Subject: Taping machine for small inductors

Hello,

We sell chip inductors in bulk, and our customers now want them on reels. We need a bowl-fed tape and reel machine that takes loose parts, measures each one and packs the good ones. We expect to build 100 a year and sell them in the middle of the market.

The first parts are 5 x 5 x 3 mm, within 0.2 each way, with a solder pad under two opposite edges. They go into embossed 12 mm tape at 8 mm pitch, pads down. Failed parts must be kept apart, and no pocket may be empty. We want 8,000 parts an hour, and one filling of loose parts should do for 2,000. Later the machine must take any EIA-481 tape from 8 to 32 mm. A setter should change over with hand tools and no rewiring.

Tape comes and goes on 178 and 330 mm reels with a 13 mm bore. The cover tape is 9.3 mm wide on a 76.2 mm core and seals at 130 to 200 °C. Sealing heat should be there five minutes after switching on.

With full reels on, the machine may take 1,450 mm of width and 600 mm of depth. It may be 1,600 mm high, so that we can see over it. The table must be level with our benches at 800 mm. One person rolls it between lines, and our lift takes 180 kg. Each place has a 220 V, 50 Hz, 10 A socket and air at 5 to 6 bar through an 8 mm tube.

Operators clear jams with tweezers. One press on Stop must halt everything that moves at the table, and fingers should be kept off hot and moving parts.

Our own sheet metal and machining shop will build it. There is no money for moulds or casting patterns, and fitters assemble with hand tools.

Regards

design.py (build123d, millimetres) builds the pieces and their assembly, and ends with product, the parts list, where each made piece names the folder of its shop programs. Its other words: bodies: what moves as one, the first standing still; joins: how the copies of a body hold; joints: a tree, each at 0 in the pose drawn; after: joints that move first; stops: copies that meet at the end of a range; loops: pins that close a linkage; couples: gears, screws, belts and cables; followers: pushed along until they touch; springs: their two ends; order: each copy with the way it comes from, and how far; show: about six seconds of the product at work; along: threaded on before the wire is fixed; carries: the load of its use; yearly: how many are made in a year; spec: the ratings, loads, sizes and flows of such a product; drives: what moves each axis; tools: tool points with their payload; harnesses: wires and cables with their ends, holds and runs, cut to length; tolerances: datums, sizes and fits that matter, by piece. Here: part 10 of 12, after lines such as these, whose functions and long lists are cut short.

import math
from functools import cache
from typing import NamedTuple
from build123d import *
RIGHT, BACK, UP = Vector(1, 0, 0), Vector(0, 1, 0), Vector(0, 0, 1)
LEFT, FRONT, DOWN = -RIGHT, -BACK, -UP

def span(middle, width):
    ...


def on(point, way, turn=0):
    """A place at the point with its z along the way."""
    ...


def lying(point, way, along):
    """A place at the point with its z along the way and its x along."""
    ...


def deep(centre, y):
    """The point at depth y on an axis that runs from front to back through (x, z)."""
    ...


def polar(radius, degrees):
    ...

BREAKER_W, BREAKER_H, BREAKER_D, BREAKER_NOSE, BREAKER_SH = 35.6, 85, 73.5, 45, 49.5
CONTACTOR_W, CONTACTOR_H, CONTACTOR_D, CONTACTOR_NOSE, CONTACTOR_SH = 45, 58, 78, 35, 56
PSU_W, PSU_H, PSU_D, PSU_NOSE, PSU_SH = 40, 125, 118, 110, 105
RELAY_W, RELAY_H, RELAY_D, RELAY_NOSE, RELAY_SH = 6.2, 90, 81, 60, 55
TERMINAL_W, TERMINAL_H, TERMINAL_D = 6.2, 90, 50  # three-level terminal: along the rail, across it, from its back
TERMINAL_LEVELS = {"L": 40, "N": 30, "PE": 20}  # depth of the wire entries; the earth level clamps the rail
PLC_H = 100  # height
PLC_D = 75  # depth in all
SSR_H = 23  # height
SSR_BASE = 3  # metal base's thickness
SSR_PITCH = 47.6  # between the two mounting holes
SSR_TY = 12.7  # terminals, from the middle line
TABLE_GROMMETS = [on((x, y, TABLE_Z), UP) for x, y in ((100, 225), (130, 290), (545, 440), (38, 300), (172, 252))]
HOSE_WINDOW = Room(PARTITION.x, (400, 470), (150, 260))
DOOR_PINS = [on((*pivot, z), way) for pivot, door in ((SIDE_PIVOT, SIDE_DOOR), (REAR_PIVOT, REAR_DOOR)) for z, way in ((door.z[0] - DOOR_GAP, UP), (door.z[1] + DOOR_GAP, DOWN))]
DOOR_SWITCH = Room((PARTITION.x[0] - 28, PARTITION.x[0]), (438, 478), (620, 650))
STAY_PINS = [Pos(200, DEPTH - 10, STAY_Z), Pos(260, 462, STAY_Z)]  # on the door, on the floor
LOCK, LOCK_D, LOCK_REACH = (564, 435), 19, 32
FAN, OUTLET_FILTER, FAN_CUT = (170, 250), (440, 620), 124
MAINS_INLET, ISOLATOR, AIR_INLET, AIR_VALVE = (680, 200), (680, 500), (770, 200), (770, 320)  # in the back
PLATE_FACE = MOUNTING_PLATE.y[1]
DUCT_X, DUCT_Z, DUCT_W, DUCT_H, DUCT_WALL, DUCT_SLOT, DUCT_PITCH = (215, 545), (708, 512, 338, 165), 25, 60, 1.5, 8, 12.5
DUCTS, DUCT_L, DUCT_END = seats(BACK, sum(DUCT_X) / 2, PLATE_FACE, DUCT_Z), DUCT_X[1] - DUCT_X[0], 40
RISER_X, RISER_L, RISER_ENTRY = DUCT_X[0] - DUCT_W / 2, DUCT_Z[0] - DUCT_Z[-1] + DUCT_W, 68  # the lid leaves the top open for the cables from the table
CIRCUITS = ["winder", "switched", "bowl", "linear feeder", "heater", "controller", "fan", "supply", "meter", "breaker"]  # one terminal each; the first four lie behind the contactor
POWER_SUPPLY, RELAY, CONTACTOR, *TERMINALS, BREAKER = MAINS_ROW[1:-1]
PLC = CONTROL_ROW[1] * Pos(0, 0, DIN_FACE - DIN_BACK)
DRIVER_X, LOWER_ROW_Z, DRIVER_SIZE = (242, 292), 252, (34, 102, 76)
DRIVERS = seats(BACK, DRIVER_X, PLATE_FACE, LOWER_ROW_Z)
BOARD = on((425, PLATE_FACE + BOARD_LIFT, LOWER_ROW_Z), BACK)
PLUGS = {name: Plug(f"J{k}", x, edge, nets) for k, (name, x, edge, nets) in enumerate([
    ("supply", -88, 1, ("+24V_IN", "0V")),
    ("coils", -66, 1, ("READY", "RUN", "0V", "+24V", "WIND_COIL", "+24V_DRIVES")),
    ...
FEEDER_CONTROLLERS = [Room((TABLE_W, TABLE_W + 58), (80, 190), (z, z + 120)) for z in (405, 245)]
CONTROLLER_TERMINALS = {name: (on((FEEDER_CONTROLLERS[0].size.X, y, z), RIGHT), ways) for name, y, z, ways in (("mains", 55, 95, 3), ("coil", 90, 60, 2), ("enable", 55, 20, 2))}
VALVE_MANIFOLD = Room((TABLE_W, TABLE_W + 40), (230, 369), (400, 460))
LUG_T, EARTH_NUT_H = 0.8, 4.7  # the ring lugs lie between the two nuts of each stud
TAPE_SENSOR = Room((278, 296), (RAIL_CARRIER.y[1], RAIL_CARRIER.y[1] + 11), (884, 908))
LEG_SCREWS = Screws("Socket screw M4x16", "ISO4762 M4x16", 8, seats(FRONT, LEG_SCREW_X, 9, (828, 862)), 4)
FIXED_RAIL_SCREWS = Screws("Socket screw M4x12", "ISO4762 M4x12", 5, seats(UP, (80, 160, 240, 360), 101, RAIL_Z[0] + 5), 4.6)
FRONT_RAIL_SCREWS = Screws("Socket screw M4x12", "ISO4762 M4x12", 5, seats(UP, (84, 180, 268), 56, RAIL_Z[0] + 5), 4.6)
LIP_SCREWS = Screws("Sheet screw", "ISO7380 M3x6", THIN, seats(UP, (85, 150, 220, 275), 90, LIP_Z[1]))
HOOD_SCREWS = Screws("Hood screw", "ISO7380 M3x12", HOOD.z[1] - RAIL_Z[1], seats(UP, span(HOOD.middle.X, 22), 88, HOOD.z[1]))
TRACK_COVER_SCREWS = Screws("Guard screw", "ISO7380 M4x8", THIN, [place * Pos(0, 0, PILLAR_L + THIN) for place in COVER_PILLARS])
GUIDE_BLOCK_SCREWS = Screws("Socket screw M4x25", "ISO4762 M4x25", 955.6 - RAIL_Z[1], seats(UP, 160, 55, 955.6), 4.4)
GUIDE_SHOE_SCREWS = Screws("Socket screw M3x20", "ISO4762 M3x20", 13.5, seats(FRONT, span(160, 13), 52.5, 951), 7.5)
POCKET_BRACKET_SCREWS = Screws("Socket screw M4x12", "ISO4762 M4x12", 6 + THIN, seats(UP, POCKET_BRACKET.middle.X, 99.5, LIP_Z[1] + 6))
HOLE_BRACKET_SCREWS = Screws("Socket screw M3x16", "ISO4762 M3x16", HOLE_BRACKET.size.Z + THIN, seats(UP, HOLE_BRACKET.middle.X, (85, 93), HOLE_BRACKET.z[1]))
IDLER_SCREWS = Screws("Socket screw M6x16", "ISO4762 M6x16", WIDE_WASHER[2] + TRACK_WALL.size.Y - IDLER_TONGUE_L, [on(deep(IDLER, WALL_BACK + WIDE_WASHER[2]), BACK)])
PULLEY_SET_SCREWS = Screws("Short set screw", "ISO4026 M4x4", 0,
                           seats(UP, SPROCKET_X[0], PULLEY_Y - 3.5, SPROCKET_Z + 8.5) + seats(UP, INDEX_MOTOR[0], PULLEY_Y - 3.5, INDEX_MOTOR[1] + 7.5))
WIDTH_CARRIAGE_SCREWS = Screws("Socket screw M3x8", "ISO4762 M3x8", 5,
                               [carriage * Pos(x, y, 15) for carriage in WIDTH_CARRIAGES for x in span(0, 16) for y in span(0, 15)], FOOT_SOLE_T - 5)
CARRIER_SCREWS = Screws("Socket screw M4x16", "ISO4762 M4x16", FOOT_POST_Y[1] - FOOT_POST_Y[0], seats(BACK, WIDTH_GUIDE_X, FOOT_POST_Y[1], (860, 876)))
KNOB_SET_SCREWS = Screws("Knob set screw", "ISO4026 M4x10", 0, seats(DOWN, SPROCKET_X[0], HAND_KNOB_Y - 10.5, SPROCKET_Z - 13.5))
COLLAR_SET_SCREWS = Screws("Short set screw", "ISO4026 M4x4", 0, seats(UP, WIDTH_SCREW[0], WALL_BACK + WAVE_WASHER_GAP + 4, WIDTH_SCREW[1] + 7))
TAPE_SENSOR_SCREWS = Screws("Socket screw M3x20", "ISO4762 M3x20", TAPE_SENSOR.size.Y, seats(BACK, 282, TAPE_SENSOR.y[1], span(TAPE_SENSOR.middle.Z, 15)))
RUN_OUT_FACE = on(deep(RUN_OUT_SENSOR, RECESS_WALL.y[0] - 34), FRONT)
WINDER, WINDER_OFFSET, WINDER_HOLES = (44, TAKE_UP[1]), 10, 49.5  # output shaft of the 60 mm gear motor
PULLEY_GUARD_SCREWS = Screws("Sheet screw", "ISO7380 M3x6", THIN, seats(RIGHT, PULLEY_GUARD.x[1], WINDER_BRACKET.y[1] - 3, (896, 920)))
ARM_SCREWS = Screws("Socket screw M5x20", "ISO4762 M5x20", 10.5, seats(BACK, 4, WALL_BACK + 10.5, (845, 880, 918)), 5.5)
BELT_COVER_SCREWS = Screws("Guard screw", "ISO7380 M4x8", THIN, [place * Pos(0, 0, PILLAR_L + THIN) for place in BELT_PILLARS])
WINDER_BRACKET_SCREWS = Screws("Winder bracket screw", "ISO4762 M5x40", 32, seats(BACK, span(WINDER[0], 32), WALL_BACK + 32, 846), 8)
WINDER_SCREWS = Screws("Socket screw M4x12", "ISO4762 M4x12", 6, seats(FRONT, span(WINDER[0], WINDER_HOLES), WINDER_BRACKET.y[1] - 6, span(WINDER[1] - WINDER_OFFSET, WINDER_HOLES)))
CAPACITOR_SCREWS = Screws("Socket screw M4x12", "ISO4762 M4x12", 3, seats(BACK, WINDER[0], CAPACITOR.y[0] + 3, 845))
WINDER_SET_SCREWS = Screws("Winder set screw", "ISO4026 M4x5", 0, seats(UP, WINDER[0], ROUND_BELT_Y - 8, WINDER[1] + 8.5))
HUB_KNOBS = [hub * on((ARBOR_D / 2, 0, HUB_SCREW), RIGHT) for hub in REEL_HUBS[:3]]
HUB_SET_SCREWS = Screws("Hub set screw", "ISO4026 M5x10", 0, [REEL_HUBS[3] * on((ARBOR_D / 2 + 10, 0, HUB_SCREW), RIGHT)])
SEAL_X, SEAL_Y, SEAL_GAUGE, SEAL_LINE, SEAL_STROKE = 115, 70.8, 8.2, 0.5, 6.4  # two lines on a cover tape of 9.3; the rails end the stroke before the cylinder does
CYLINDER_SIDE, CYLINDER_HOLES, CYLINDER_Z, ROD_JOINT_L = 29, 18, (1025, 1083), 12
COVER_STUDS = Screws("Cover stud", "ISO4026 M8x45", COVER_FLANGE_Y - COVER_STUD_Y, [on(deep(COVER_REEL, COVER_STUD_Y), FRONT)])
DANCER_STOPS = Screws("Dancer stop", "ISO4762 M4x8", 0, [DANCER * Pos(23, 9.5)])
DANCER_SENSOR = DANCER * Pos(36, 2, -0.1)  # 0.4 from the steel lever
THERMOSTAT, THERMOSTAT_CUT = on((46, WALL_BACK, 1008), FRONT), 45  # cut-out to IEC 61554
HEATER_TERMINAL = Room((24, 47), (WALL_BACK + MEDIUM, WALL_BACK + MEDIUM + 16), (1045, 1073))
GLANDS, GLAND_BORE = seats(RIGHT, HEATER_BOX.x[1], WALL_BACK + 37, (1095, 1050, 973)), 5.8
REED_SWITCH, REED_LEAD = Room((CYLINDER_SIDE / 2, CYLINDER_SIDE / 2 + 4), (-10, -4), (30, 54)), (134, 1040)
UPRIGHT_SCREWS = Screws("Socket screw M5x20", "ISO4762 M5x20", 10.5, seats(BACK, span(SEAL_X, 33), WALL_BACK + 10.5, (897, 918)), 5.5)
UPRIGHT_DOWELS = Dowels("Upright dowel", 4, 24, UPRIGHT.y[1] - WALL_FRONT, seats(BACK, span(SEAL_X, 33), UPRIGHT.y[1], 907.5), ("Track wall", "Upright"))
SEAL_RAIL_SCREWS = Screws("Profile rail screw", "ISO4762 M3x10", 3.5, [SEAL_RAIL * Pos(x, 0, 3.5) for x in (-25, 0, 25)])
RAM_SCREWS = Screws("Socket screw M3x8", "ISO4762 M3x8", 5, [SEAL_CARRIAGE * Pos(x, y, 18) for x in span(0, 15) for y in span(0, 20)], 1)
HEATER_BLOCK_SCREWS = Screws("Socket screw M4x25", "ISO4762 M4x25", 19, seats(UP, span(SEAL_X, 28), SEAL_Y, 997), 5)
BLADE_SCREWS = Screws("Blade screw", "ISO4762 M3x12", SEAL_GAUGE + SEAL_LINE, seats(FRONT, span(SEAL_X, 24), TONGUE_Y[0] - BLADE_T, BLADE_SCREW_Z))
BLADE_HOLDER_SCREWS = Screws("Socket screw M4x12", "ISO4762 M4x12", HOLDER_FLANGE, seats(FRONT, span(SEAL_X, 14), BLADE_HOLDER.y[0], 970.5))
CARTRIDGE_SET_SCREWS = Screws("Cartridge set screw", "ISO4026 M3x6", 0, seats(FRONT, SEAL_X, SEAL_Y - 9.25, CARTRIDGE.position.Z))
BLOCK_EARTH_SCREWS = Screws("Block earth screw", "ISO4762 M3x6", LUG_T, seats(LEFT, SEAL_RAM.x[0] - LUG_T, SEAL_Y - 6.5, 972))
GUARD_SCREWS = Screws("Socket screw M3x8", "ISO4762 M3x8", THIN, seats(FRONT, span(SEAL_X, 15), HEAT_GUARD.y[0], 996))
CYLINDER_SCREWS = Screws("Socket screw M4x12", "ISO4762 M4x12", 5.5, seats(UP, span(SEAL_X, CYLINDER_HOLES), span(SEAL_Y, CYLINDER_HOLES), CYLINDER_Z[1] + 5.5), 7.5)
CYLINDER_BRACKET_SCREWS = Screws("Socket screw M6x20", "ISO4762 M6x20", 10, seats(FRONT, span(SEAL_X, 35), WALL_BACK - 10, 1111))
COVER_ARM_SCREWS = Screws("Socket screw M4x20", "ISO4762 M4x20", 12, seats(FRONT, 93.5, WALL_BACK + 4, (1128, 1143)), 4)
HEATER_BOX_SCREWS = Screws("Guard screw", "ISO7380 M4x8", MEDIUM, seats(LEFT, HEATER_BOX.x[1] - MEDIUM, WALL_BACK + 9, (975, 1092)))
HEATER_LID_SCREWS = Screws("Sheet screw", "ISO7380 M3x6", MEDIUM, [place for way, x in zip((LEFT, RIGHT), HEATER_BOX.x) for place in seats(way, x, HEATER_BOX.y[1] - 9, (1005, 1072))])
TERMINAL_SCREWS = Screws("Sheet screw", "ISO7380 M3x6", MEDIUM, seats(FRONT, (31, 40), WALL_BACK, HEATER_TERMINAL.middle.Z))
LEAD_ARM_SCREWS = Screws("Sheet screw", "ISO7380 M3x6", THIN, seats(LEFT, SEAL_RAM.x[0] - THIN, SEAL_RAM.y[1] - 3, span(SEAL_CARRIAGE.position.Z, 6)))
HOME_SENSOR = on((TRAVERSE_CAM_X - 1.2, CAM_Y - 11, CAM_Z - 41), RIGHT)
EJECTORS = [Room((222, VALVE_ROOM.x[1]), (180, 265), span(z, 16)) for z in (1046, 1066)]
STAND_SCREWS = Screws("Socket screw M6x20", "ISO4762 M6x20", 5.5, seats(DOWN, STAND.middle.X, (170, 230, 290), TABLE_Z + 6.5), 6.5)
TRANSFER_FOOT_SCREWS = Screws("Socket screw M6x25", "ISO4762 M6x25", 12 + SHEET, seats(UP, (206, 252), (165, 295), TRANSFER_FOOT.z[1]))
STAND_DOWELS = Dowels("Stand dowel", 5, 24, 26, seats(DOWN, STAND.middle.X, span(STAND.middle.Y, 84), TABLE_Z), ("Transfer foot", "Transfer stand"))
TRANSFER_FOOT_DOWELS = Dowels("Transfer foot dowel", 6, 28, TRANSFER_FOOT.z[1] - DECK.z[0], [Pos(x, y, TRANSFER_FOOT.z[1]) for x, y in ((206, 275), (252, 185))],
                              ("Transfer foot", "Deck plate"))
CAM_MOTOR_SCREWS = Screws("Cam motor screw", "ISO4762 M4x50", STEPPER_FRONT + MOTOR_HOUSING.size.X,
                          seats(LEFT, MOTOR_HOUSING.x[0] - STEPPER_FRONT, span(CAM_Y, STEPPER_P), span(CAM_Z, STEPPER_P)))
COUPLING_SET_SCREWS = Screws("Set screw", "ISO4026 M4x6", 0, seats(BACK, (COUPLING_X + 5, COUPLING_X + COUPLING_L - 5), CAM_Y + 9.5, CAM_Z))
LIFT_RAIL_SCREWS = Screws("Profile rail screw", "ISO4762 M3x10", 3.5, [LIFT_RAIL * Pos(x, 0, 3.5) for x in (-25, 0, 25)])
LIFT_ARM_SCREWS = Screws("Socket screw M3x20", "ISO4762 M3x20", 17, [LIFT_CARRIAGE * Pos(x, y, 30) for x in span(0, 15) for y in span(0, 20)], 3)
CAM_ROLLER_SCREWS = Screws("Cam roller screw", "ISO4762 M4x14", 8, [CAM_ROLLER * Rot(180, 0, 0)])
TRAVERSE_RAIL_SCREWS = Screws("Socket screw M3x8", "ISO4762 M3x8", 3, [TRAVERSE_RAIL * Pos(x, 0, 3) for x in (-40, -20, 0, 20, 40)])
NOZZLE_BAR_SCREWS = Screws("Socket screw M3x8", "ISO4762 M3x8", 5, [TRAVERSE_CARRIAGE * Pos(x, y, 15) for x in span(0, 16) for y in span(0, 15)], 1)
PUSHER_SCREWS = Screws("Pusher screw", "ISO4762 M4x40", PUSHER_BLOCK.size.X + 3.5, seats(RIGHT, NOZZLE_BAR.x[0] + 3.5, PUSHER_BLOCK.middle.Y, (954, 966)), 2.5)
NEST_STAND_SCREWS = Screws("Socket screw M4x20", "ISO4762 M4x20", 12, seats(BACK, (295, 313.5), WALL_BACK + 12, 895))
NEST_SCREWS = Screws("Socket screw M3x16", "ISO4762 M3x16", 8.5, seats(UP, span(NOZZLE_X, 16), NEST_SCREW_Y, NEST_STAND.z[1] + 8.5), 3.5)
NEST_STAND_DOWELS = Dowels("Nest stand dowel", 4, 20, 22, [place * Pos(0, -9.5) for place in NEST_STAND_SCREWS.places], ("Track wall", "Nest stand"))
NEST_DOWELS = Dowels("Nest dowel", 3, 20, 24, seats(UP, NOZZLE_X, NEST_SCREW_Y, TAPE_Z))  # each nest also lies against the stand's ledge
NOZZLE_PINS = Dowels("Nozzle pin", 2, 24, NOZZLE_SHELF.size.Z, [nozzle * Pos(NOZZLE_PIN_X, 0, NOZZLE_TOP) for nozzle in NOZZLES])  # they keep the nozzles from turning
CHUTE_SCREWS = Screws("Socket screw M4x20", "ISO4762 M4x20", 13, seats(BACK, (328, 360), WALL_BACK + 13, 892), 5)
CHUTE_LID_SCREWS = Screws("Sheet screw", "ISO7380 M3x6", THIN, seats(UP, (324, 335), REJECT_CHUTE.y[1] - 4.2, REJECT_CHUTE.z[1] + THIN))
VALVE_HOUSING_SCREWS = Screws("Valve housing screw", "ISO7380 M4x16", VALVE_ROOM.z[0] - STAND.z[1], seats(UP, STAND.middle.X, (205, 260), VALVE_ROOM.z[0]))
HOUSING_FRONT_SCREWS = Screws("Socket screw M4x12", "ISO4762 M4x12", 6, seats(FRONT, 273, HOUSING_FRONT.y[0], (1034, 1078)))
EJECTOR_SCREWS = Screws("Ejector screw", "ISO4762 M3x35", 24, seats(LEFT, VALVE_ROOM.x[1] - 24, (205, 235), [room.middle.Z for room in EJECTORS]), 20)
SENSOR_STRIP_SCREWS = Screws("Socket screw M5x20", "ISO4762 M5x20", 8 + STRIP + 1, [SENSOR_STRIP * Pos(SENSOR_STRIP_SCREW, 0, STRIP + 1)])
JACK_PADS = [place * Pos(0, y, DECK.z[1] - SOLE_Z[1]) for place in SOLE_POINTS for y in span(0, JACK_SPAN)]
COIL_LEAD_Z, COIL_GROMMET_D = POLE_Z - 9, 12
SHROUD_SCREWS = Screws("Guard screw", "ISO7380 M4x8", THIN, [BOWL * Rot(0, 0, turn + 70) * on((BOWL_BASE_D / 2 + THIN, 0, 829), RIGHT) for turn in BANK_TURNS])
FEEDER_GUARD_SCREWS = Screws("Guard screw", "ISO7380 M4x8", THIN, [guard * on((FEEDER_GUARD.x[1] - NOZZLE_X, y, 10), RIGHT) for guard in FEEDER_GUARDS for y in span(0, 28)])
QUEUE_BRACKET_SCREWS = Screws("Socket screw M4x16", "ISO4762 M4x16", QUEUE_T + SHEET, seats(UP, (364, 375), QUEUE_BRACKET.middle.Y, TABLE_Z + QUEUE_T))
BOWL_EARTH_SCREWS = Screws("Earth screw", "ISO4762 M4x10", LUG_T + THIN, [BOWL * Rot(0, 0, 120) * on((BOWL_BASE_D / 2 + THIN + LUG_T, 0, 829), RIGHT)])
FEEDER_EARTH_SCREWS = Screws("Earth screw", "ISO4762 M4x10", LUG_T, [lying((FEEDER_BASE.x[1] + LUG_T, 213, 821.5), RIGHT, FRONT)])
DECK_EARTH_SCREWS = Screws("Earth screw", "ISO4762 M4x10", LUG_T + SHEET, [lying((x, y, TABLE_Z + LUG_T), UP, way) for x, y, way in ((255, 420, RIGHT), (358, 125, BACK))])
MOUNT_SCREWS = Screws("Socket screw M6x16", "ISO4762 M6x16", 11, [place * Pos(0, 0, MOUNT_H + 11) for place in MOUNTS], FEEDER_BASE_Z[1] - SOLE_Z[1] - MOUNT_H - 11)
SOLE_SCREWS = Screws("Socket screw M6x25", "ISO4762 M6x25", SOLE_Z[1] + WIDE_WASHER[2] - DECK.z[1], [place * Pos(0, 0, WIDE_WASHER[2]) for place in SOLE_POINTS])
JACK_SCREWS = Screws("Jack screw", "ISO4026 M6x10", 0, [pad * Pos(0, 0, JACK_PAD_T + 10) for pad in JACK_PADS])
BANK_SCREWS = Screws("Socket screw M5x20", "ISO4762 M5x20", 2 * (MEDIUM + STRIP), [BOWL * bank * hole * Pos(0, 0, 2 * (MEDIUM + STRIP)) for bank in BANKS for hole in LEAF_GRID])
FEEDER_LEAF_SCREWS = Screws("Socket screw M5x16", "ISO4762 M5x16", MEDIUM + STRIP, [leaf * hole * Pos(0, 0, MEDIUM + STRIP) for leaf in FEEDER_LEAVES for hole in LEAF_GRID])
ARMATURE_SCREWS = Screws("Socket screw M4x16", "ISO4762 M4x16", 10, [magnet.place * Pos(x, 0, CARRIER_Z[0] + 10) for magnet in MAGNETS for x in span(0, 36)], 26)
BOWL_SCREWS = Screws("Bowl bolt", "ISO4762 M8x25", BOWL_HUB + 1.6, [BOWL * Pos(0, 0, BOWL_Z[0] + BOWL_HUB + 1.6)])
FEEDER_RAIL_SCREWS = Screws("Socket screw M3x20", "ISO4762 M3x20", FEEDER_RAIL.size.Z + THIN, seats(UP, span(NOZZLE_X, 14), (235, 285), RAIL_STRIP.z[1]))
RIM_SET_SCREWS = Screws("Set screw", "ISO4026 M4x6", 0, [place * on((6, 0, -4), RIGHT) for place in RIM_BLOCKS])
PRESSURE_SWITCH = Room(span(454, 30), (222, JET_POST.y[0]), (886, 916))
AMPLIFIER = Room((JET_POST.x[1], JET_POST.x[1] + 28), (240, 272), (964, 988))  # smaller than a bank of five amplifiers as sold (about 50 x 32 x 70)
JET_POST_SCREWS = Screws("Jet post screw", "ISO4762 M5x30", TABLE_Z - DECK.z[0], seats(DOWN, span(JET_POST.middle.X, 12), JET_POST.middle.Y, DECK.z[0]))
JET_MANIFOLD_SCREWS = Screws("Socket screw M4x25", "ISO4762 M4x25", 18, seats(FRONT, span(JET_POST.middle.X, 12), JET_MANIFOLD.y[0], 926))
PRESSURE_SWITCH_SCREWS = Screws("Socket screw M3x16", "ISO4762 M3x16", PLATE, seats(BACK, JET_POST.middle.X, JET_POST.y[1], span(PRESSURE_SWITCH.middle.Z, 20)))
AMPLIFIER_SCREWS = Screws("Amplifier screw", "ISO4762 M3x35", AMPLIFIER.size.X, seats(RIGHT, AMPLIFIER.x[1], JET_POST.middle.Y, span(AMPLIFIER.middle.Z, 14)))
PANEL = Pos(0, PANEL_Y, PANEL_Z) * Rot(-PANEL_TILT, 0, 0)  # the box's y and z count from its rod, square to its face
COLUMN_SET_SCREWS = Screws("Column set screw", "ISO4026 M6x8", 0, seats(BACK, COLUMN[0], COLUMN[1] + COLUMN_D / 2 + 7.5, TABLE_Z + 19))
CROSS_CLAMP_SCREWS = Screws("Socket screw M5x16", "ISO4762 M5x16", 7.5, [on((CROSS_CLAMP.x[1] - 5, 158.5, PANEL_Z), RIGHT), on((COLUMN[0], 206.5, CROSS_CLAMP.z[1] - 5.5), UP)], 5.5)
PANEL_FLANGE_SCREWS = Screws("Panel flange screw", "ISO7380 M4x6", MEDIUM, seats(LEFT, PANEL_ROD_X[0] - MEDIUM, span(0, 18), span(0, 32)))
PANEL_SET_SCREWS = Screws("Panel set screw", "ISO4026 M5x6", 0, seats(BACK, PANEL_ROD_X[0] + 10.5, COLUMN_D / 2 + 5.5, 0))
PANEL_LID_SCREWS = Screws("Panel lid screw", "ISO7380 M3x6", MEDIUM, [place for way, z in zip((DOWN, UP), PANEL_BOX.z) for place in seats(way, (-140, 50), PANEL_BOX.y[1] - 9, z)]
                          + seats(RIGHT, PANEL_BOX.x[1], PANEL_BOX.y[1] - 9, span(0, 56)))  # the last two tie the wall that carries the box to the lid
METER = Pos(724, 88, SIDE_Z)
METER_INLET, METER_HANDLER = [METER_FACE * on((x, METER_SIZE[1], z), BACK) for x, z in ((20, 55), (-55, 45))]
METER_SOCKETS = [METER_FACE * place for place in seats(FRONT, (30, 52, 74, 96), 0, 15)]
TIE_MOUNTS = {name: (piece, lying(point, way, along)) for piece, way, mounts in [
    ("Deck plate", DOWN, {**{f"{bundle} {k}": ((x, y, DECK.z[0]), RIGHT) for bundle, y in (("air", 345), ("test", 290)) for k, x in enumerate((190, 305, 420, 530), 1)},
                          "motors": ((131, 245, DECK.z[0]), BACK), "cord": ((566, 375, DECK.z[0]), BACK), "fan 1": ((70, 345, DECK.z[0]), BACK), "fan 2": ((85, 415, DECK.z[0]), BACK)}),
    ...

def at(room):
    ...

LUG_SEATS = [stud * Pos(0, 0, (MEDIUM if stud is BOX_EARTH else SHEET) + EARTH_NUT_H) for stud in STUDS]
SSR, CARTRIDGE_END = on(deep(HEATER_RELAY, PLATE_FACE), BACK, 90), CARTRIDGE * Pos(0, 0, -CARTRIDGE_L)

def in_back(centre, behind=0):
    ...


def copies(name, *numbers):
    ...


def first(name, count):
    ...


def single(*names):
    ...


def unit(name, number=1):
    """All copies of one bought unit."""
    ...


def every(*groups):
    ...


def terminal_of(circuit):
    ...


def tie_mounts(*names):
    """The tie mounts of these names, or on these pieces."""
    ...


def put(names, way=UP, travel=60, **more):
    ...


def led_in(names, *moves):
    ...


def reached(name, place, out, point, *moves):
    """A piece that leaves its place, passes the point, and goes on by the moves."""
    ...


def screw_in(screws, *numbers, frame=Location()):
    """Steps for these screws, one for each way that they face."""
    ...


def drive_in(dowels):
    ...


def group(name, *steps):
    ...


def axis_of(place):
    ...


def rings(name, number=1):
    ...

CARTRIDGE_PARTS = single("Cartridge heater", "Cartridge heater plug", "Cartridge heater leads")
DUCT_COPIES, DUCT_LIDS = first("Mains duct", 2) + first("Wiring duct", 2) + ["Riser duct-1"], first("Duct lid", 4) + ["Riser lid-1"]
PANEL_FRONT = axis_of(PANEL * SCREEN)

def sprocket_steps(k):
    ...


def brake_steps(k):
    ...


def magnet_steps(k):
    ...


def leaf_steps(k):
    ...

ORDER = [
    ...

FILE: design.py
    group("idler", put("Idler sleeve-1"), put(rings("Idler"), FRONT)), put("@idler", FRONT, 100), put("Wide washer-1", BACK), *screw_in(IDLER_SCREWS),
    group("shaft 1", put("Knob shaft-1"), put("Sprocket pulley-1", BACK), *screw_in(PULLEY_SET_SCREWS, 1), *sprocket_steps(1)),
    group("shaft 2", put("Infeed shaft-1"), *sprocket_steps(2)), put("@shaft 1", FRONT, 110), put("@shaft 2", FRONT, 110), {"put": ["Index belt-1"], "in_place": "wound"},
    *[step for k in (1, 2) for step in (group(f"leg {k}", put(f"Track leg-{k}"), put(rings("Sprocket bearing", 2 * k - 1), BACK)), put(f"@leg {k}", FRONT))], *screw_in(LEG_SCREWS),
    put("Hand knob-1", FRONT), *screw_in(KNOB_SET_SCREWS),
    *[group(f"foot {k}", put(f"Width carriage-{k}"), put(f"Carrier foot-{k}"), *screw_in(WIDTH_CARRIAGE_SCREWS, *range(4 * k - 3, 4 * k + 1))) for k in (1, 2)],

    group("carrier", put("Rail carrier-1"), put("@foot 1", DOWN), put("@foot 2", DOWN), *screw_in(CARRIER_SCREWS), put(tie_mounts("Rail carrier"), FRONT),
          put("Front rail-1"), *screw_in(FRONT_RAIL_SCREWS), put(first("Cover pillar", 2), FRONT),
          put("Tape sensor-1", BACK), *screw_in(TAPE_SENSOR_SCREWS), put("Lead bush-1", FRONT)),
    group("width screw", put("Width screw-1"), put("Width lock nut-1", BACK, 80)),
    put("@carrier", FRONT, 90), put("@width screw", FRONT, 120), put("Wave washer-1", BACK), put("Set collar-1", BACK), *screw_in(COLLAR_SET_SCREWS),
    put("Fixed rail-1"), *screw_in(FIXED_RAIL_SCREWS), put("Tape lip-1"), *screw_in(LIP_SCREWS), put("Infeed hood-1"), *screw_in(HOOD_SCREWS),
    put("Track cover-1"), *screw_in(TRACK_COVER_SCREWS),
    group("guide", put("Guide block-1"), put("Guide shoe-1", BACK), *screw_in(GUIDE_SHOE_SCREWS)), put("@guide"), *screw_in(GUIDE_BLOCK_SCREWS),
    put("Pocket bracket-1"), *screw_in(POCKET_BRACKET_SCREWS), put("Fibre head-1"), put("Hole bracket-1"), *screw_in(HOLE_BRACKET_SCREWS), put("Hole fibre head-1"),
    group("lever", put("Pressure lever-1"), put("Pressure roller-1", FRONT), put("Pressure roller pin-1", FRONT), put("Spring post-2", FRONT)),
    put("@lever"), put("Lever pivot-1", FRONT, 110),
    put("Spring post-1", FRONT, 110), put("Lever spring-1", LEFT),
    # nests
    group("nests", put("Nest stand-1"), put("Test nest-1"), put(first("Contact receptacle", 4)), put(first("Test contact", 4)), put("Pick nest-1"),
          *screw_in(NEST_SCREWS), drive_in(NEST_DOWELS), put("Throttle-5", LEFT), put("Beam head-2", DOWN),
          put(single("Separator body", "Separator pin"), RIGHT)),
    put("@nests", BACK), *screw_in(NEST_STAND_SCREWS), drive_in(NEST_STAND_DOWELS), put("Reject chute-1"), *screw_in(CHUTE_SCREWS), put("Chute lid-1"), *screw_in(CHUTE_LID_SCREWS),
    # take-up
    group("clutch", put("Clutch pulley-1"), put("Clutch bush-1", BACK)),
    group("take-up spindle", put("Take-up spindle-1"), put(rings("Spindle bearing", 2), BACK)),
    group("arm", put("Take-up arm-1"), put(rings("One-way bearing"), BACK), put("@take-up spindle", FRONT), put("Clutch shim-1", BACK),
          put("Drive washer-4", BACK), put("Clutch sleeve-1", BACK), put("Felt washer-4", BACK), put("@clutch", BACK),
          *brake_steps(3), put("Belt shield-1", BACK), put(copies("Cover pillar", 3, 4), BACK),
          group("pinned hub 2", put("Reel hub-4"), put("Drive pin-2", FRONT)), put("@pinned hub 2", FRONT, 130), *screw_in(HUB_SET_SCREWS), put("Reel hub-3", FRONT, 110),
          put("Hub knob-3", axis_of(HUB_KNOBS[2]), 45), put("Arm roller-1", FRONT), put("Roller pin-5", FRONT)),
    put("@arm", LEFT), *screw_in(ARM_SCREWS),
    group("winder", put("Winder bracket-1"), put(single("Winder motor case", "Winder motor shaft"), BACK),
          *screw_in(WINDER_SCREWS), put("Winder pulley-1", FRONT), *screw_in(WINDER_SET_SCREWS), put("Run capacitor-1", BACK), *screw_in(CAPACITOR_SCREWS)),
    put("@winder", BACK), *screw_in(WINDER_BRACKET_SCREWS), {"put": ["Round belt-1"], "in_place": "wound"}, put("Belt cover-1", BACK), *screw_in(BELT_COVER_SCREWS),
    put("Pulley guard-1", UP, 100), *screw_in(PULLEY_GUARD_SCREWS),
    # sealer
    group("blades", put("Blade holder-1"), put(first("Seal blade", 2), DOWN), *screw_in(BLADE_SCREWS), put(first("Blade nut", 2), BACK)),
    group("heater", put("Heater block-1"), put(CARTRIDGE_PARTS, LEFT), put(single("Thermocouple", "Thermal fuse"), LEFT),
          *screw_in(CARTRIDGE_SET_SCREWS), *screw_in(BLOCK_EARTH_SCREWS)),
    group("dancer", put("Dancer lever-1"), put("Cover roller-2", FRONT), put("Roller pin-2", FRONT), put("Spring post-4", FRONT)),
    group("heater box", put("Heater box-1"), put("Earth stud-4", LEFT), led_in("Earth nut-7", RIGHT * 25, BACK * 60)),
    group("sealer", put("Upright-1"), put("Seal rail-1", FRONT), *screw_in(SEAL_RAIL_SCREWS), put("Seal carriage-1", UP, 220), put("Seal ram-1", FRONT), *screw_in(RAM_SCREWS),
          put("Insulator-1", FRONT), put("@heater", FRONT), *screw_in(HEATER_BLOCK_SCREWS), put("@blades", FRONT), *screw_in(BLADE_HOLDER_SCREWS),
          put("Heat guard-1", FRONT), *screw_in(GUARD_SCREWS), put("Rod joint-1"),
          put(single("Seal cylinder body", "Seal cylinder rod")), put("Cylinder bracket-1", UP, 100),
          *screw_in(CYLINDER_SCREWS), *screw_in(CYLINDER_BRACKET_SCREWS), put(first("Throttle", 4), FRONT),
          put(copies("Spring post", 9, 10), LEFT), put("Seal spring-1", LEFT), put("Lead arm-1", LEFT), *screw_in(LEAD_ARM_SCREWS), put("Fibre post-1", RIGHT),
          put("@heater box", LEFT), *screw_in(HEATER_BOX_SCREWS), put(["Heater terminal-1", *tie_mounts("Heater box")], BACK, 80), *screw_in(TERMINAL_SCREWS),
          put(first("Cable gland", 3), RIGHT, 90), led_in(first("Gland nut", 3), LEFT * 12, BACK * 60), put(tie_mounts("Upright"), BACK),
          put(single("Temperature controller", "Temperature controller keys"), FRONT, 80),
          put("Temperature controller clamp-1", BACK, 80), put(single("Box grommet", "Heater grommet"), FRONT),
          put("Cover arm-1"), *screw_in(COVER_ARM_SCREWS), put("Dancer sensor-1", BACK), put("Dancer sensor nut-1", BACK),
          *screw_in(DANCER_STOPS), put("@dancer", FRONT), put("Dancer pivot-1", FRONT), put("Spring post-3", FRONT),
          put("Dancer spring-1", FRONT), put("Roller pillar-1", FRONT), put(copies("Cover roller", 1, 3, 4), FRONT), put(copies("Roller pin", 1, 3, 4), FRONT),
          put("Cover bush-1", FRONT), put("Cover spindle-1", FRONT), *brake_steps(2)),
    put("@sealer", UP, 100), *screw_in(UPRIGHT_SCREWS), drive_in(UPRIGHT_DOWELS),
    *screw_in(COVER_STUDS), put("Cover disc-2", FRONT), put("Cover core-1", FRONT), put("Cover disc-1", FRONT), put("Cover cap-1", FRONT),
    # transfer unit
    group("lift arm", put("Lift arm-1"), put("Traverse rail-1", RIGHT), *screw_in(TRAVERSE_RAIL_SCREWS), put("Traverse carriage-1", FRONT), put("Cam roller spacer-1", LEFT),
          put(rings("Cam roller"), LEFT), *screw_in(CAM_ROLLER_SCREWS), put("Spring post-6", BACK), put("Spring post-7")),
    group("nozzle bar", put("Nozzle bar-1"), put(first("Nozzle bush", 2), DOWN), put(copies("Nozzle bush", 3, 4)), drive_in(NOZZLE_PINS), put(first("Nozzle spring", 2), DOWN),
          put(first("Nozzle", 2), DOWN), put(first("Nozzle tip", 2), DOWN), put(first("Nozzle cap", 2)), put("Spring post-8")),
    group("camshaft", put("Camshaft-1"), put(rings("Cam bearing", 2), LEFT), put("Cam bearing spacer-1", LEFT)),
    group("transfer", put("Transfer stand-1"), put("Transfer foot-1", DOWN), *screw_in(STAND_SCREWS),
          drive_in(STAND_DOWELS), put("@camshaft", RIGHT), put(rings("Cam bearing"), LEFT),
          put(["Home sensor-1", *tie_mounts("Transfer stand")], LEFT), put("Home sensor nut-1", LEFT), put("Home sensor nut-2", RIGHT),
          put("Camshaft shim-1", LEFT), put("Coupling-1", LEFT), put("Motor housing-1", LEFT),
          put(unit("Stepper motor", 2), LEFT), *screw_in(CAM_MOTOR_SCREWS), *screw_in(COUPLING_SET_SCREWS), put("Cam key-1", BACK, 100),
          *[put(copy, RIGHT) for copy in single("Traverse cam", "Cam spacer", "Lift cam", "Cam washer", "Cam nut")],
          put("Lift rail-1", RIGHT), *screw_in(LIFT_RAIL_SCREWS), put("Lift carriage-1"), put("@lift arm", RIGHT),
          *screw_in(LIFT_ARM_SCREWS), put("@nozzle bar", RIGHT), *screw_in(NOZZLE_BAR_SCREWS),
          put("Pusher block-1", FRONT, 100), put("Pusher-1", FRONT, 110), *screw_in(PUSHER_SCREWS), put("Spring post-5", BACK), put("Lift spring-1", BACK), put("Traverse spring-1"),
          put("Valve housing-1"), *screw_in(VALVE_HOUSING_SCREWS), put(first("Ejector", 2), LEFT),
          *screw_in(EJECTOR_SCREWS), put(first("Air elbow", 2), LEFT), put(first("Hose barb", 2), RIGHT),
          put("Housing front-1", FRONT), *screw_in(HOUSING_FRONT_SCREWS), put("Strip spacer-1"),
          put("Sensor strip-1"), put("Strip washer-1"), *screw_in(SENSOR_STRIP_SCREWS), put("Beam head-1")),
    # feeders
    put(first("Jack pad", len(JACK_PADS)), UP, 20),
    group("feeder bar", put("Feeder bar-1"), put("Feeder armature-1", DOWN), *screw_in(ARMATURE_SCREWS, 3, 4)),
    group("linear feeder", put("Feeder sole-1"), *screw_in(JACK_SCREWS, 7, 8, 9, 10), put(copies("Rubber mount", 4, 5, 6, 7)), put("Feeder base-1"), *screw_in(MOUNT_SCREWS, 4, 5, 6, 7),
          *magnet_steps(2), put("@feeder bar"), *leaf_steps(7), *leaf_steps(8), *screw_in(FEEDER_LEAF_SCREWS),
          put("Feeder rail-1"), put("Rail strip-1"), *screw_in(FEEDER_RAIL_SCREWS)),
    put("@linear feeder", BACK, 360), led_in("Wide washer-5", UP * 3, RIGHT * 320), put("Wide washer-6", BACK, 220), *screw_in(SOLE_SCREWS, 4, 5),
    put(first("Feeder guard", 2)), *screw_in(FEEDER_GUARD_SCREWS), put("Coil grommet-2", RIGHT),
    put("Queue bracket-1", RIGHT), *screw_in(QUEUE_BRACKET_SCREWS), put("Angled fibre head-1"),
    drive_in(TRANSFER_FOOT_DOWELS), put("@transfer", UP, 400), *screw_in(TRANSFER_FOOT_SCREWS),
    group("bowl carrier", put("Bowl carrier-1"), put("Bowl armature-1", DOWN), *screw_in(ARMATURE_SCREWS, 1, 2)),
    group("bowl drive", put("Bowl sole-1"), *screw_in(JACK_SCREWS, *range(1, 7)), put(first("Rubber mount", 3)), put("Bowl base-1"), *screw_in(MOUNT_SCREWS, 1, 2, 3),
          *magnet_steps(1), put("@bowl carrier"), *[step for k in range(1, 7) for step in leaf_steps(k)], *screw_in(BANK_SCREWS),
          put("Bowl shroud-1", UP, 100), *screw_in(SHROUD_SCREWS), put("Coil grommet-1", BACK)),
    put("@bowl drive", UP, 200), put(copies("Wide washer", 2, 3, 4), UP, 200), *screw_in(SOLE_SCREWS, 1, 2, 3),
    *screw_in(BOWL_EARTH_SCREWS), *screw_in(FEEDER_EARTH_SCREWS), *screw_in(DECK_EARTH_SCREWS),
    group("tooled bowl", put("Bowl-1"), put("Sort fibre head-1", DOWN), put("Jet barb-4", BACK)), put("@tooled bowl"), put("Bowl washer-1", UP, 80), *screw_in(BOWL_SCREWS),
    group("wiper", put("Rim block-3"), put("Wiper stud-1"), put("Wiper nut-1"), put("Wiper nut-2", DOWN), put("Wiper blade-1", DOWN)),
    put(first("Rim block", 2)), put("@wiper"), *screw_in(RIM_SET_SCREWS), put(first("Jet tube", 2)),
    group("jet post", put("Jet post-1"), put("Jet manifold-1", FRONT), *screw_in(JET_MANIFOLD_SCREWS),
          put(first("Needle valve", 3), FRONT), put(first("Jet barb", 3)), put(copies("Air elbow", 3, 5), RIGHT),
          put("Pressure switch-1", FRONT), *screw_in(PRESSURE_SWITCH_SCREWS), put("Air elbow-4", RIGHT), put("Fibre amplifier-1", RIGHT), *screw_in(AMPLIFIER_SCREWS)),
    put("@jet post", UP, 200), led_in(every(JET_POST_SCREWS), DOWN * 45, BACK * 70, DOWN * 60, BACK * 230),
    # operator panel
    put("Column-1", UP, 400), *screw_in(COLUMN_SET_SCREWS), put("Cross clamp-1"),
    group("operator panel", put("Panel box-1"), put("Panel flange-1", RIGHT), *screw_in(PANEL_FLANGE_SCREWS, frame=PANEL),
          put("Panel rod-1", RIGHT), *screw_in(PANEL_SET_SCREWS, frame=PANEL),
          *[put(single(*parts), PANEL_FRONT) for parts in (("Start button body", "Start button cap"), ("Stop button body", "Stop button cap"), ("Selector body", "Selector knob"))],
          put(first("Button nut", 3), -PANEL_FRONT, 80), put(single("Touch panel", "Touch panel face", "Touch panel screen"), PANEL_FRONT), put("Touch panel clamp-1", -PANEL_FRONT, 80),
          put("Box grommet-2", RIGHT)),
    put("@operator panel", LEFT), *screw_in(CROSS_CLAMP_SCREWS), put("Panel lid-1", -PANEL_FRONT), *screw_in(PANEL_LID_SCREWS, frame=PANEL),
    # the heater box is shut once it is wired; bin and meter; the doors follow the wiring
    led_in("Earth nut-8", RIGHT * 25, BACK * 60), put("Heater box lid-1", BACK), *screw_in(HEATER_LID_SCREWS), put("Lid grommet-1", BACK),
    put("Reject bin-1", RIGHT, 240), put(single("Meter case", "Meter screen", "Meter keys"), UP, 200),
    *[put(f"Test plug-{k}", axis_of(socket), turn={"at": (METER * socket).position, "axis": axis_of(socket), "angle": 90}) for k, socket in enumerate(METER_SOCKETS, 1)],
    group("side door", put("Side door-1"), put("Earth stud-6"), put("Earth nut-11", DOWN, 30)), put("Door washer-1", FRONT), put("@side door", FRONT),
    *[reached(f"Door pin-{k}", pin, axis_of(pin) * 20, Vector(740, 435, HOSE_WINDOW.middle.Z), LEFT * 220, BACK * 120) for k, pin in enumerate(DOOR_PINS[:2], 1)],
    *[reached(nut, seat, DOWN * 25, Vector(740, 435, HOSE_WINDOW.middle.Z), LEFT * 220, BACK * 120) for nut, seat in zip(copies("Earth nut", 10, 12), LUG_SEATS[4:])],
    put(DUCT_LIDS + ["Heater relay cover-1"], BACK, 300), put("Door washer-2", BACK), led_in("Earth nut-3", FRONT * 30, DOWN * 60, BACK * 80),
    group("rear door", put("Rear door-1"), put(["Lock housing-1", "Earth stud-3"], BACK), put(["Lock nut-1", "Earth nut-5", *tie_mounts("Rear door")], FRONT),
          *[put(copy, UP, 30) for copy in single("Stay boss", "Door stay", "Stay pin")]),
    put(first("Sill seal", 2), BACK), put("Jamb seal-1", BACK), led_in("Hinge seal-1", RIGHT * 15, BACK * 60),
    put("@rear door", BACK, 200), reached("Stay pin-2", STAY_PINS[1], UP * 20, deep(FAN, 440), BACK * 120),
    *[reached(f"Door pin-{k}", pin, axis_of(pin) * 20, deep(opening, 440), BACK * 120) for k, pin, opening in zip((3, 4), DOOR_PINS[2:], (FAN, OUTLET_FILTER))],
    *[reached(nut, seat, FRONT * 25, deep(OUTLET_FILTER, 440), BACK * 120) for nut, seat in zip(copies("Earth nut", 4, 6), LUG_SEATS[1:])],
    reached("Lock cam-1", in_back(LOCK), FRONT * 40, deep(OUTLET_FILTER, 440), BACK * 120), put(single("Filter fan", "Outlet filter"), BACK, 90),
]


def end(copy, by, place, **more):
    return {"on": copy, "by": by, "at": place.position, "out": axis_of(place), "row": Plane(place).x_dir, **more}


def tie(copy, point, way):
    return {"tie": copy, "at": Vector(point), "along": way}


def mount_tie(name, bundle):
    mount = TIE_MOUNTS[name][1]
    return tie(*tie_mounts(name), (mount * Pos(0, 0, 5.3 + bundle / 2)).position, Plane(mount).x_dir)


def mount_ties(bundle, *names):
    return {name: mount_tie(name, bundle) for name in names}


def gripped(copy, place):
    return {"by": copy, "at": place.position, "along": axis_of(place)}


def stripped(gland):
    """Where the jacket ends inside the heater box."""
    return {"by": "strip", "at": gland.position + LEFT * 11, "along": LEFT}


def entry(copy, place, height, edge, x, depth, pitch=5.08):
    """Ferrules in the upper (1) or lower (-1) terminals of a unit on the mounting plate."""
    return end(copy, "ferrule", lying((place * Pos(x, -edge * height / 2, depth)).position, UP * edge, RIGHT), pitch=pitch)


def terminal(circuit, edge, levels=TERMINAL_LEVELS):
    entries = {level: entry(terminal_of(circuit), TERMINALS[CIRCUITS.index(circuit)], TERMINAL_H, edge, 0, TERMINAL_LEVELS[level]) for level in levels}
    pins = {level: place["at"] for level, place in entries.items()}
    return {"on": terminal_of(circuit), "by": "ferrule", "at": sum(pins.values(), Vector()) / len(pins), "out": UP * edge, "pins": pins}


def heater_relay(edge):
    """Fork lugs on the mains (1) or control (-1) screws of the solid state relay."""
    seat = SSR * Pos(-edge * (SSR_PITCH / 2 + 0.5), 0, SSR_BASE + 0.55 * (SSR_H - SSR_BASE) + 1)
    return {"on": "Heater relay terminals-1", "by": "fork", "at": seat.position, "out": UP * edge, "row": BACK,
            "pins": {str(k): seat.position + RIGHT * x for k, x in enumerate(span(0, 2 * SSR_TY), 1)}}


def controller_ends(terminals, **more):
    return {f"controller {k}": end(f"Feeder controller-{k}", "ferrule", at(room) * CONTROLLER_TERMINALS[terminals][0], pitch=5.08, **more)
            for k, room in enumerate(FEEDER_CONTROLLERS, 1)}


def coil_lead(number, magnet, way, holds, via):
    """A magnet's own cable: its free end is threaded to the controller and takes its ferrules there."""
    controller = f"controller {number}"
    return {"name": f"{magnet.name} lead",
            "ends": {"coil": end(f"{magnet.name} magnet coil-1", "lead", magnet.place * on(way * ((magnet.stack + magnet.leg) / 2 - 0.8) + UP * COIL_LEAD_Z, way), pitch=2.4),
                     controller: controller_ends("coil", fitted_in_place=True)[controller]},
            "holds": holds, "runs": [["coil", *via, controller]],
            "cables": [line("2x0.5 mains cable black", 5, controller, "coil", cores=[[f"COIL{number} L", "1", "1", "brown", 0.2], [f"COIL{number} N", "2", "2", "blue", 0.2]])]}


def lug(stud, way, level=0):
    seat = LUG_SEATS[stud - 1] * Pos(0, 0, level * LUG_T)
    return {"on": f"Earth stud-{stud}", "by": "ring M5", "at": seat.position, "out": way, "row": axis_of(seat)}


def strap_end(screws, k=0):
    """A ring lug under a screw's head."""
    seat = screws.places[k] * Pos(0, 0, -LUG_T)
    return {"on": screws.copies[k], "by": "ring M4", "at": seat.position, "out": Plane(seat).x_dir, "row": axis_of(seat)}


def strap(name, after, start, length, way, finish):
    return {"name": f"{name} earth", "after": after, "ends": {"a": start, "b": finish}, "runs": [["a", length, *way, "b"]], "wires": [["PE", "a.1", "b.1", "2.5 mm2 green-yellow flex"]]}


def plugged(*names):
    return {name: {"board": "Interface board-1", "ref": PLUGS[name].ref, "keyed": "numbered sleeves", "fitted_in_place": True} for name in names}


def in_duct(row, layer, x):
    return Vector(x, PLATE_FACE + layer, DUCT_Z[row])


def down_riser(layer):
    """From the riser round into the lowest duct."""
    return [in_duct(3, layer, RISER_X) + way * 30 for way in (UP, RIGHT)]


def forks(row, layer, **places):
    return {name: breakout(in_duct(row, layer, x), RIGHT) for name, x in places.items()}


def dropped(ends, row, fork, *names):
    """Wires from a fork in a duct to these ends, each bent square through the nearest slot and cut to its way."""
    return [dressed(fork, 0, *through_slot(row, ends, name), name) for name in names]


def curved(ends, row, fork, way, lengths):
    """Cables that come along a duct this way from a fork, and turn out to these ends."""
    return [[fork, length, *through_slot(row, ends, name, way), name] for name, length in lengths.items()]


def dressed(*via):
    return {"via": list(via), "dressed": True}


def through_slot(row, ends, name, way=None):
    """The corner in a duct, or the arc of a cable that comes this way, and the place outside the slot that is nearest to this end."""
    point = (BOARD * Pos(PLUGS[name].x, 0, 30)).position if "board" in ends[name] else ends[name]["at"]
    middle, out = DUCTS[row].position.X, UP if point.Z > DUCT_Z[row] else DOWN
    slot = middle + DUCT_PITCH * (math.floor((point.X - middle) / DUCT_PITCH) + 0.5)
    corner = Vector(point.X if "Rail terminal" in ends[name].get("on", "") else slot, point.Y, DUCT_Z[row]) - out * 5
    if way is None:
        return [corner, corner + out * 20]
    return [corner - way * CABLE_BEND * (1 - sine) + out * CABLE_BEND * (1 - cosine) for cosine, sine in (polar(1, turn) for turn in (0, 45, 90))]


def ducted(row, *via):
    return {**dressed(*via), "in": DUCT_COPIES[row]}


def mains_cable(start, finish, amps, pins=("1", "2", "3"), live="L", neutral="N"):
    """From a rail terminal; the third pin, if there is one, is earth."""
    cores = [[net, level, pin, colour, amps * (level != "PE")] for net, level, pin, colour in zip((live, neutral, "PE"), TERMINAL_LEVELS, pins, ("brown", "blue", "green-yellow"))]
    return line(f"{len(pins)}x0.75 mains cable black", 5.7, start, finish, cores=cores)


def signal_cable(plug, finish, d, amps=0.05, section=0.14):
    """From a plug of the interface board, pin for pin."""
    nets = PLUGS[plug].nets
    return line(f"{len(nets)}x{section} cable black", d, plug, finish, cores=[[net, str(pin), str(pin), colour, amps] for pin, (net, colour) in enumerate(zip(nets, CORE_COLOURS), 1)])


def tied(*via):
    return {"via": list(via), "cover": "ties"}


def sleeved(*via):
    return {"via": list(via), "cover": "white sleeve"}


def breakout(point, way):
    return {"at": Vector(point), "along": way}


def line(kind, d, start, finish, **more):
    return {"kind": kind, "d": d, "from": start, "to": finish, **more}


def single_line(name, kind, d, start, length, way, finish, **more):
    return {"name": name, "ends": {"a": start, "b": finish}, "runs": [["a", length, *way, "b"]], "cables": [line(kind, d, "a", "b", **more)]}


def in_panel(*point):
    return (PANEL * Pos(*point)).position

# Supplies: 220 V 2 A from the inlet (fuse T 4 A) through isolator and breaker (harnesses Inlet, Mains); 24 V 5 A from the rail supply, its minus earthed,
#   to the interface board (fuse 2.5 A, sensors 0.75 A) and on to PLC and panel (Control);
#   air through the lockable hand valve to the filter regulator, and at 5 bar to the valves (Air inlet, Air supply, Manifold feed, Air);
#   the seal valves take theirs through a regulator of their own (Seal air).
# Stop circuit: 24 V, door switch (Signals), stop button, start button (Panel) beside the contactor's own auxiliary contact, contactor coil (Control).
# Straight from the breaker: rail supply 0.6 A (Lower links), temperature controller (Table mains), meter 0.1 A (Meter cord), fan 0.1 A (Fan);
#   cartridge heater 0.45 A by the solid state relay, the controller's overheat contact and the thermal fuse (Lower links, Table mains, Heater): it warms up before a start and stays hot at a stop.
#   The controller's second contact shuts only within 5 C of the set heat (HOT); while it is open the PLC neither loads nor indexes, and the panel shows the fault.
# Through the contactor: both feeder magnets, 0.2 A at most, by their controllers (Mains, Bowl lead, Feeder lead);
#   winder motor 0.12 A by its relay, with its run capacitor (Lower links, Table mains, Capacitor);
#   and on the third pole 24 V for both stepper drivers (Control, Steppers) and, by a fuse of 1 A, the six valves (Control, Valves): a stop lifts the seal head.
# PLC outputs: step and direction twice (Control); through the interface board the winder relay (Control), both ejectors (Sensors), five valves and both feeders (Valves),
#   and the meter's trigger (Signals). The sorting fibre's amplifier works the sixth valve by itself (Sorting fibre, Signals, Valves, Sorting jet).
# PLC inputs, through the interface board: run and mode (Panel); cover tape, cam home, sealer hot and both vacuum switches (Sensors); seal head up (Reed lead); tape (Tape lead);
#   door, carrier run-out, part, pocket, queue and sprocket hole fibres, air pressure, the meter's pass and end (Signals).
# Earth: inlet to the cabinet's stud (Inlet), on to the rail and its terminals (Mains), and from these in each cable; heater box and block (Table mains, Heater);
#   a strap to each door and each feeder (Rear door earth, Side door earth, Bowl earth, Feeder earth).
CONTROL_LAYER, PANEL_LAYER, SENSOR_LAYER, REED_LAYER, TAPE_LAYER, MAINS_LAYER = 14, 26, 37, 45, 49, 50  # heights of the bundles in the ducts
SENSOR_GROMMET = TABLE_GROMMETS[4].position
CABLE_BEND = 21
CORE_COLOURS = "brown", "blue", "black", "white", "grey", "pink", "violet"
LIVE, NEUTRAL, EARTH, DC, SIGNAL = "1 mm2 brown", "1 mm2 blue", "1.5 mm2 green-yellow", "0.75 mm2 dark blue 600 V", "AWG22 dark blue"
UPPER_LINKS = {"breaker": entry("Breaker-1", BREAKER, BREAKER_H, 1, 0, 30, BREAKER_W / 2), "feed": terminal("breaker", 1), "tap": terminal("supply", 1, ("L", "N")),
               "contactor": entry("Contactor-1", CONTACTOR, CONTACTOR_H, 1, 13.5, 22, 9), "minus": entry("Power supply-1", POWER_SUPPLY, PSU_H, 1, 3 * 5.08, 45)}
LOWER_LINKS = {"tap": terminal("supply", -1), "supply": entry("Power supply-1", POWER_SUPPLY, PSU_H, -1, 5.08, 45),
               "contactor": entry("Contactor-1", CONTACTOR, CONTACTOR_H, -1, 13.5, 22, 9),
               "switched": terminal("switched", -1, ("L", "N")), "heater": terminal("heater", -1, "L"), "winder": terminal("winder", -1, "L"),
               "heater feed": terminal("controller", -1, "L"), "solid": heater_relay(1),
               "relay": {**entry("Winder relay-1", RELAY, RELAY_H, -1, 0, 33, 20), "row": BACK}}
CONTROL = {**plugged("supply", "coils", "PLC supply", "PLC outputs", "PLC inputs 1", "PLC inputs 2"), "source": entry("Power supply-1", POWER_SUPPLY, PSU_H, 1, -1.5 * 5.08, 45),
           "relay": {**entry("Winder relay-1", RELAY, RELAY_H, 1, 0, 33, 20), "row": BACK},
           **{name: entry("Contactor-1", CONTACTOR, CONTACTOR_H, edge, -9, 22, 9) for name, edge in (("contactor in", 1), ("contactor out", -1))},
           **{name: entry("PLC-1", PLC, PLC_H, edge, 5.08 * middle, PLC_D / 2) for name, edge, middle in (
               ("power", 1, -8.5), *[(f"in {k + 1}", 1, 6 * k - 3.5) for k in range(3)], ("steps", -1, -7.5), ("out 1", -1, 1.5), ("out 2", -1, 7.5))},
           **{f"driver {k}": entry(f"Stepper driver-{k}", driver, DRIVER_SIZE[1], 1, -5, 50, 3.81) for k, driver in enumerate(DRIVERS, 1)}}
MAINS = {"isolator": end("Isolator body-1", "ferrule", in_back(ISOLATOR) * on((0, 22.5, -28), BACK), pitch=14), "stud": lug(1, UP, 1),
         "breaker": entry("Breaker-1", BREAKER, BREAKER_H, -1, 0, 30, BREAKER_W / 2),
         "rail": terminal("breaker", -1, ["PE"]), "feed 1": terminal("bowl", -1), "feed 2": terminal("linear feeder", -1),
         **controller_ends("mains")}
TABLE_MAINS = {**{circuit: terminal(circuit, 1) for circuit in ("winder", "heater")}, "controller": terminal("controller", 1, ("L", "N")),
               "motor": end("Winder motor case-1", "lead", on((WINDER[0] + 29.5, 238, WINDER[1] - WINDER_OFFSET), RIGHT), pitch=2),
               "strip 1": stripped(GLANDS[0]), "strip 2": stripped(GLANDS[1]), "stud": lug(4, BACK, 1),
               "block": end("Heater terminal-1", "screw", lying((HEATER_TERMINAL.x[1], HEATER_TERMINAL.middle.Y, HEATER_TERMINAL.middle.Z + 4), RIGHT, DOWN), pitch=8),
               **{name: end("Temperature controller-1", "screw", THERMOSTAT * on((x, THERMOSTAT_CUT / 2 - 0.15, -50), BACK), pitch=6) for name, x in (("alarm", -10), ("power", 8))}}
SENSORS = {**plugged("cover", "home", "ejector 1", "ejector 2", "heat"), "solid": heater_relay(-1), "strip": stripped(GLANDS[2]),
           "duct strip": {"by": "strip", "at": in_duct(2, MAINS_LAYER - 4, 390), "along": RIGHT},
           **{name: end("Temperature controller-1", "screw", THERMOSTAT * on((x, 0.15 - THERMOSTAT_CUT / 2, -50), FRONT), pitch=6) for name, x in (("output", 13), ("in band", -13))},
           "dancer": end("Dancer sensor-1", "lead", DANCER_SENSOR * on((0, 0, -30), DOWN), pitch=1), "cam": end("Home sensor-1", "lead", HOME_SENSOR * on((0, 0, -40), DOWN), pitch=1),
           **{f"vacuum {k}": end(f"Ejector-{k}", "lead", on((room.x[0], 220, room.middle.Z), LEFT), pitch=1) for k, room in enumerate(EJECTORS, 1)}}
REED = {**plugged("seal"),
        "reed": end("Seal cylinder body-1", "lead", Pos(SEAL_X, SEAL_Y, CYLINDER_Z[0]) * on((REED_SWITCH.middle.X, REED_SWITCH.middle.Y, REED_SWITCH.z[0]), DOWN), pitch=1)}
POCKETS = {**plugged("tape"), "pockets": end("Tape sensor-1", "lead", on((TAPE_SENSOR.x[1] - 4, TAPE_SENSOR.middle.Y, TAPE_SENSOR.z[0]), DOWN), pitch=1)}
SIGNALS = {**plugged("meter", "door", "carrier", "fibres", "air"), "handler": end("Meter case-1", "D-sub 9", METER * METER_HANDLER),
           "switch": end("Door switch-1", "ferrule", on((DOOR_SWITCH.middle.X, DOOR_SWITCH.y[0], DOOR_SWITCH.middle.Z), FRONT), pitch=6),
           "run-out": end("Run-out sensor-1", "lead", RUN_OUT_FACE * on((0, 0, -50), DOWN), pitch=1),
           "amplifier": end("Fibre amplifier-1", "lead", on((AMPLIFIER.middle.X, AMPLIFIER.y[1], AMPLIFIER.middle.Z), BACK), pitch=1),
           "pressure": end("Pressure switch-1", "lead", on((PRESSURE_SWITCH.x[1] - 5, PRESSURE_SWITCH.y[1] - 7, PRESSURE_SWITCH.z[0]), DOWN), pitch=1)}
VALVES = {**plugged("valves", "feeder 1", "feeder 2"),
          "manifold": end("Valve manifold-1", "lead", on((VALVE_MANIFOLD.middle.X, VALVE_MANIFOLD.y[0] + 8, VALVE_MANIFOLD.z[0]), DOWN), pitch=1),
          **controller_ends("enable")}
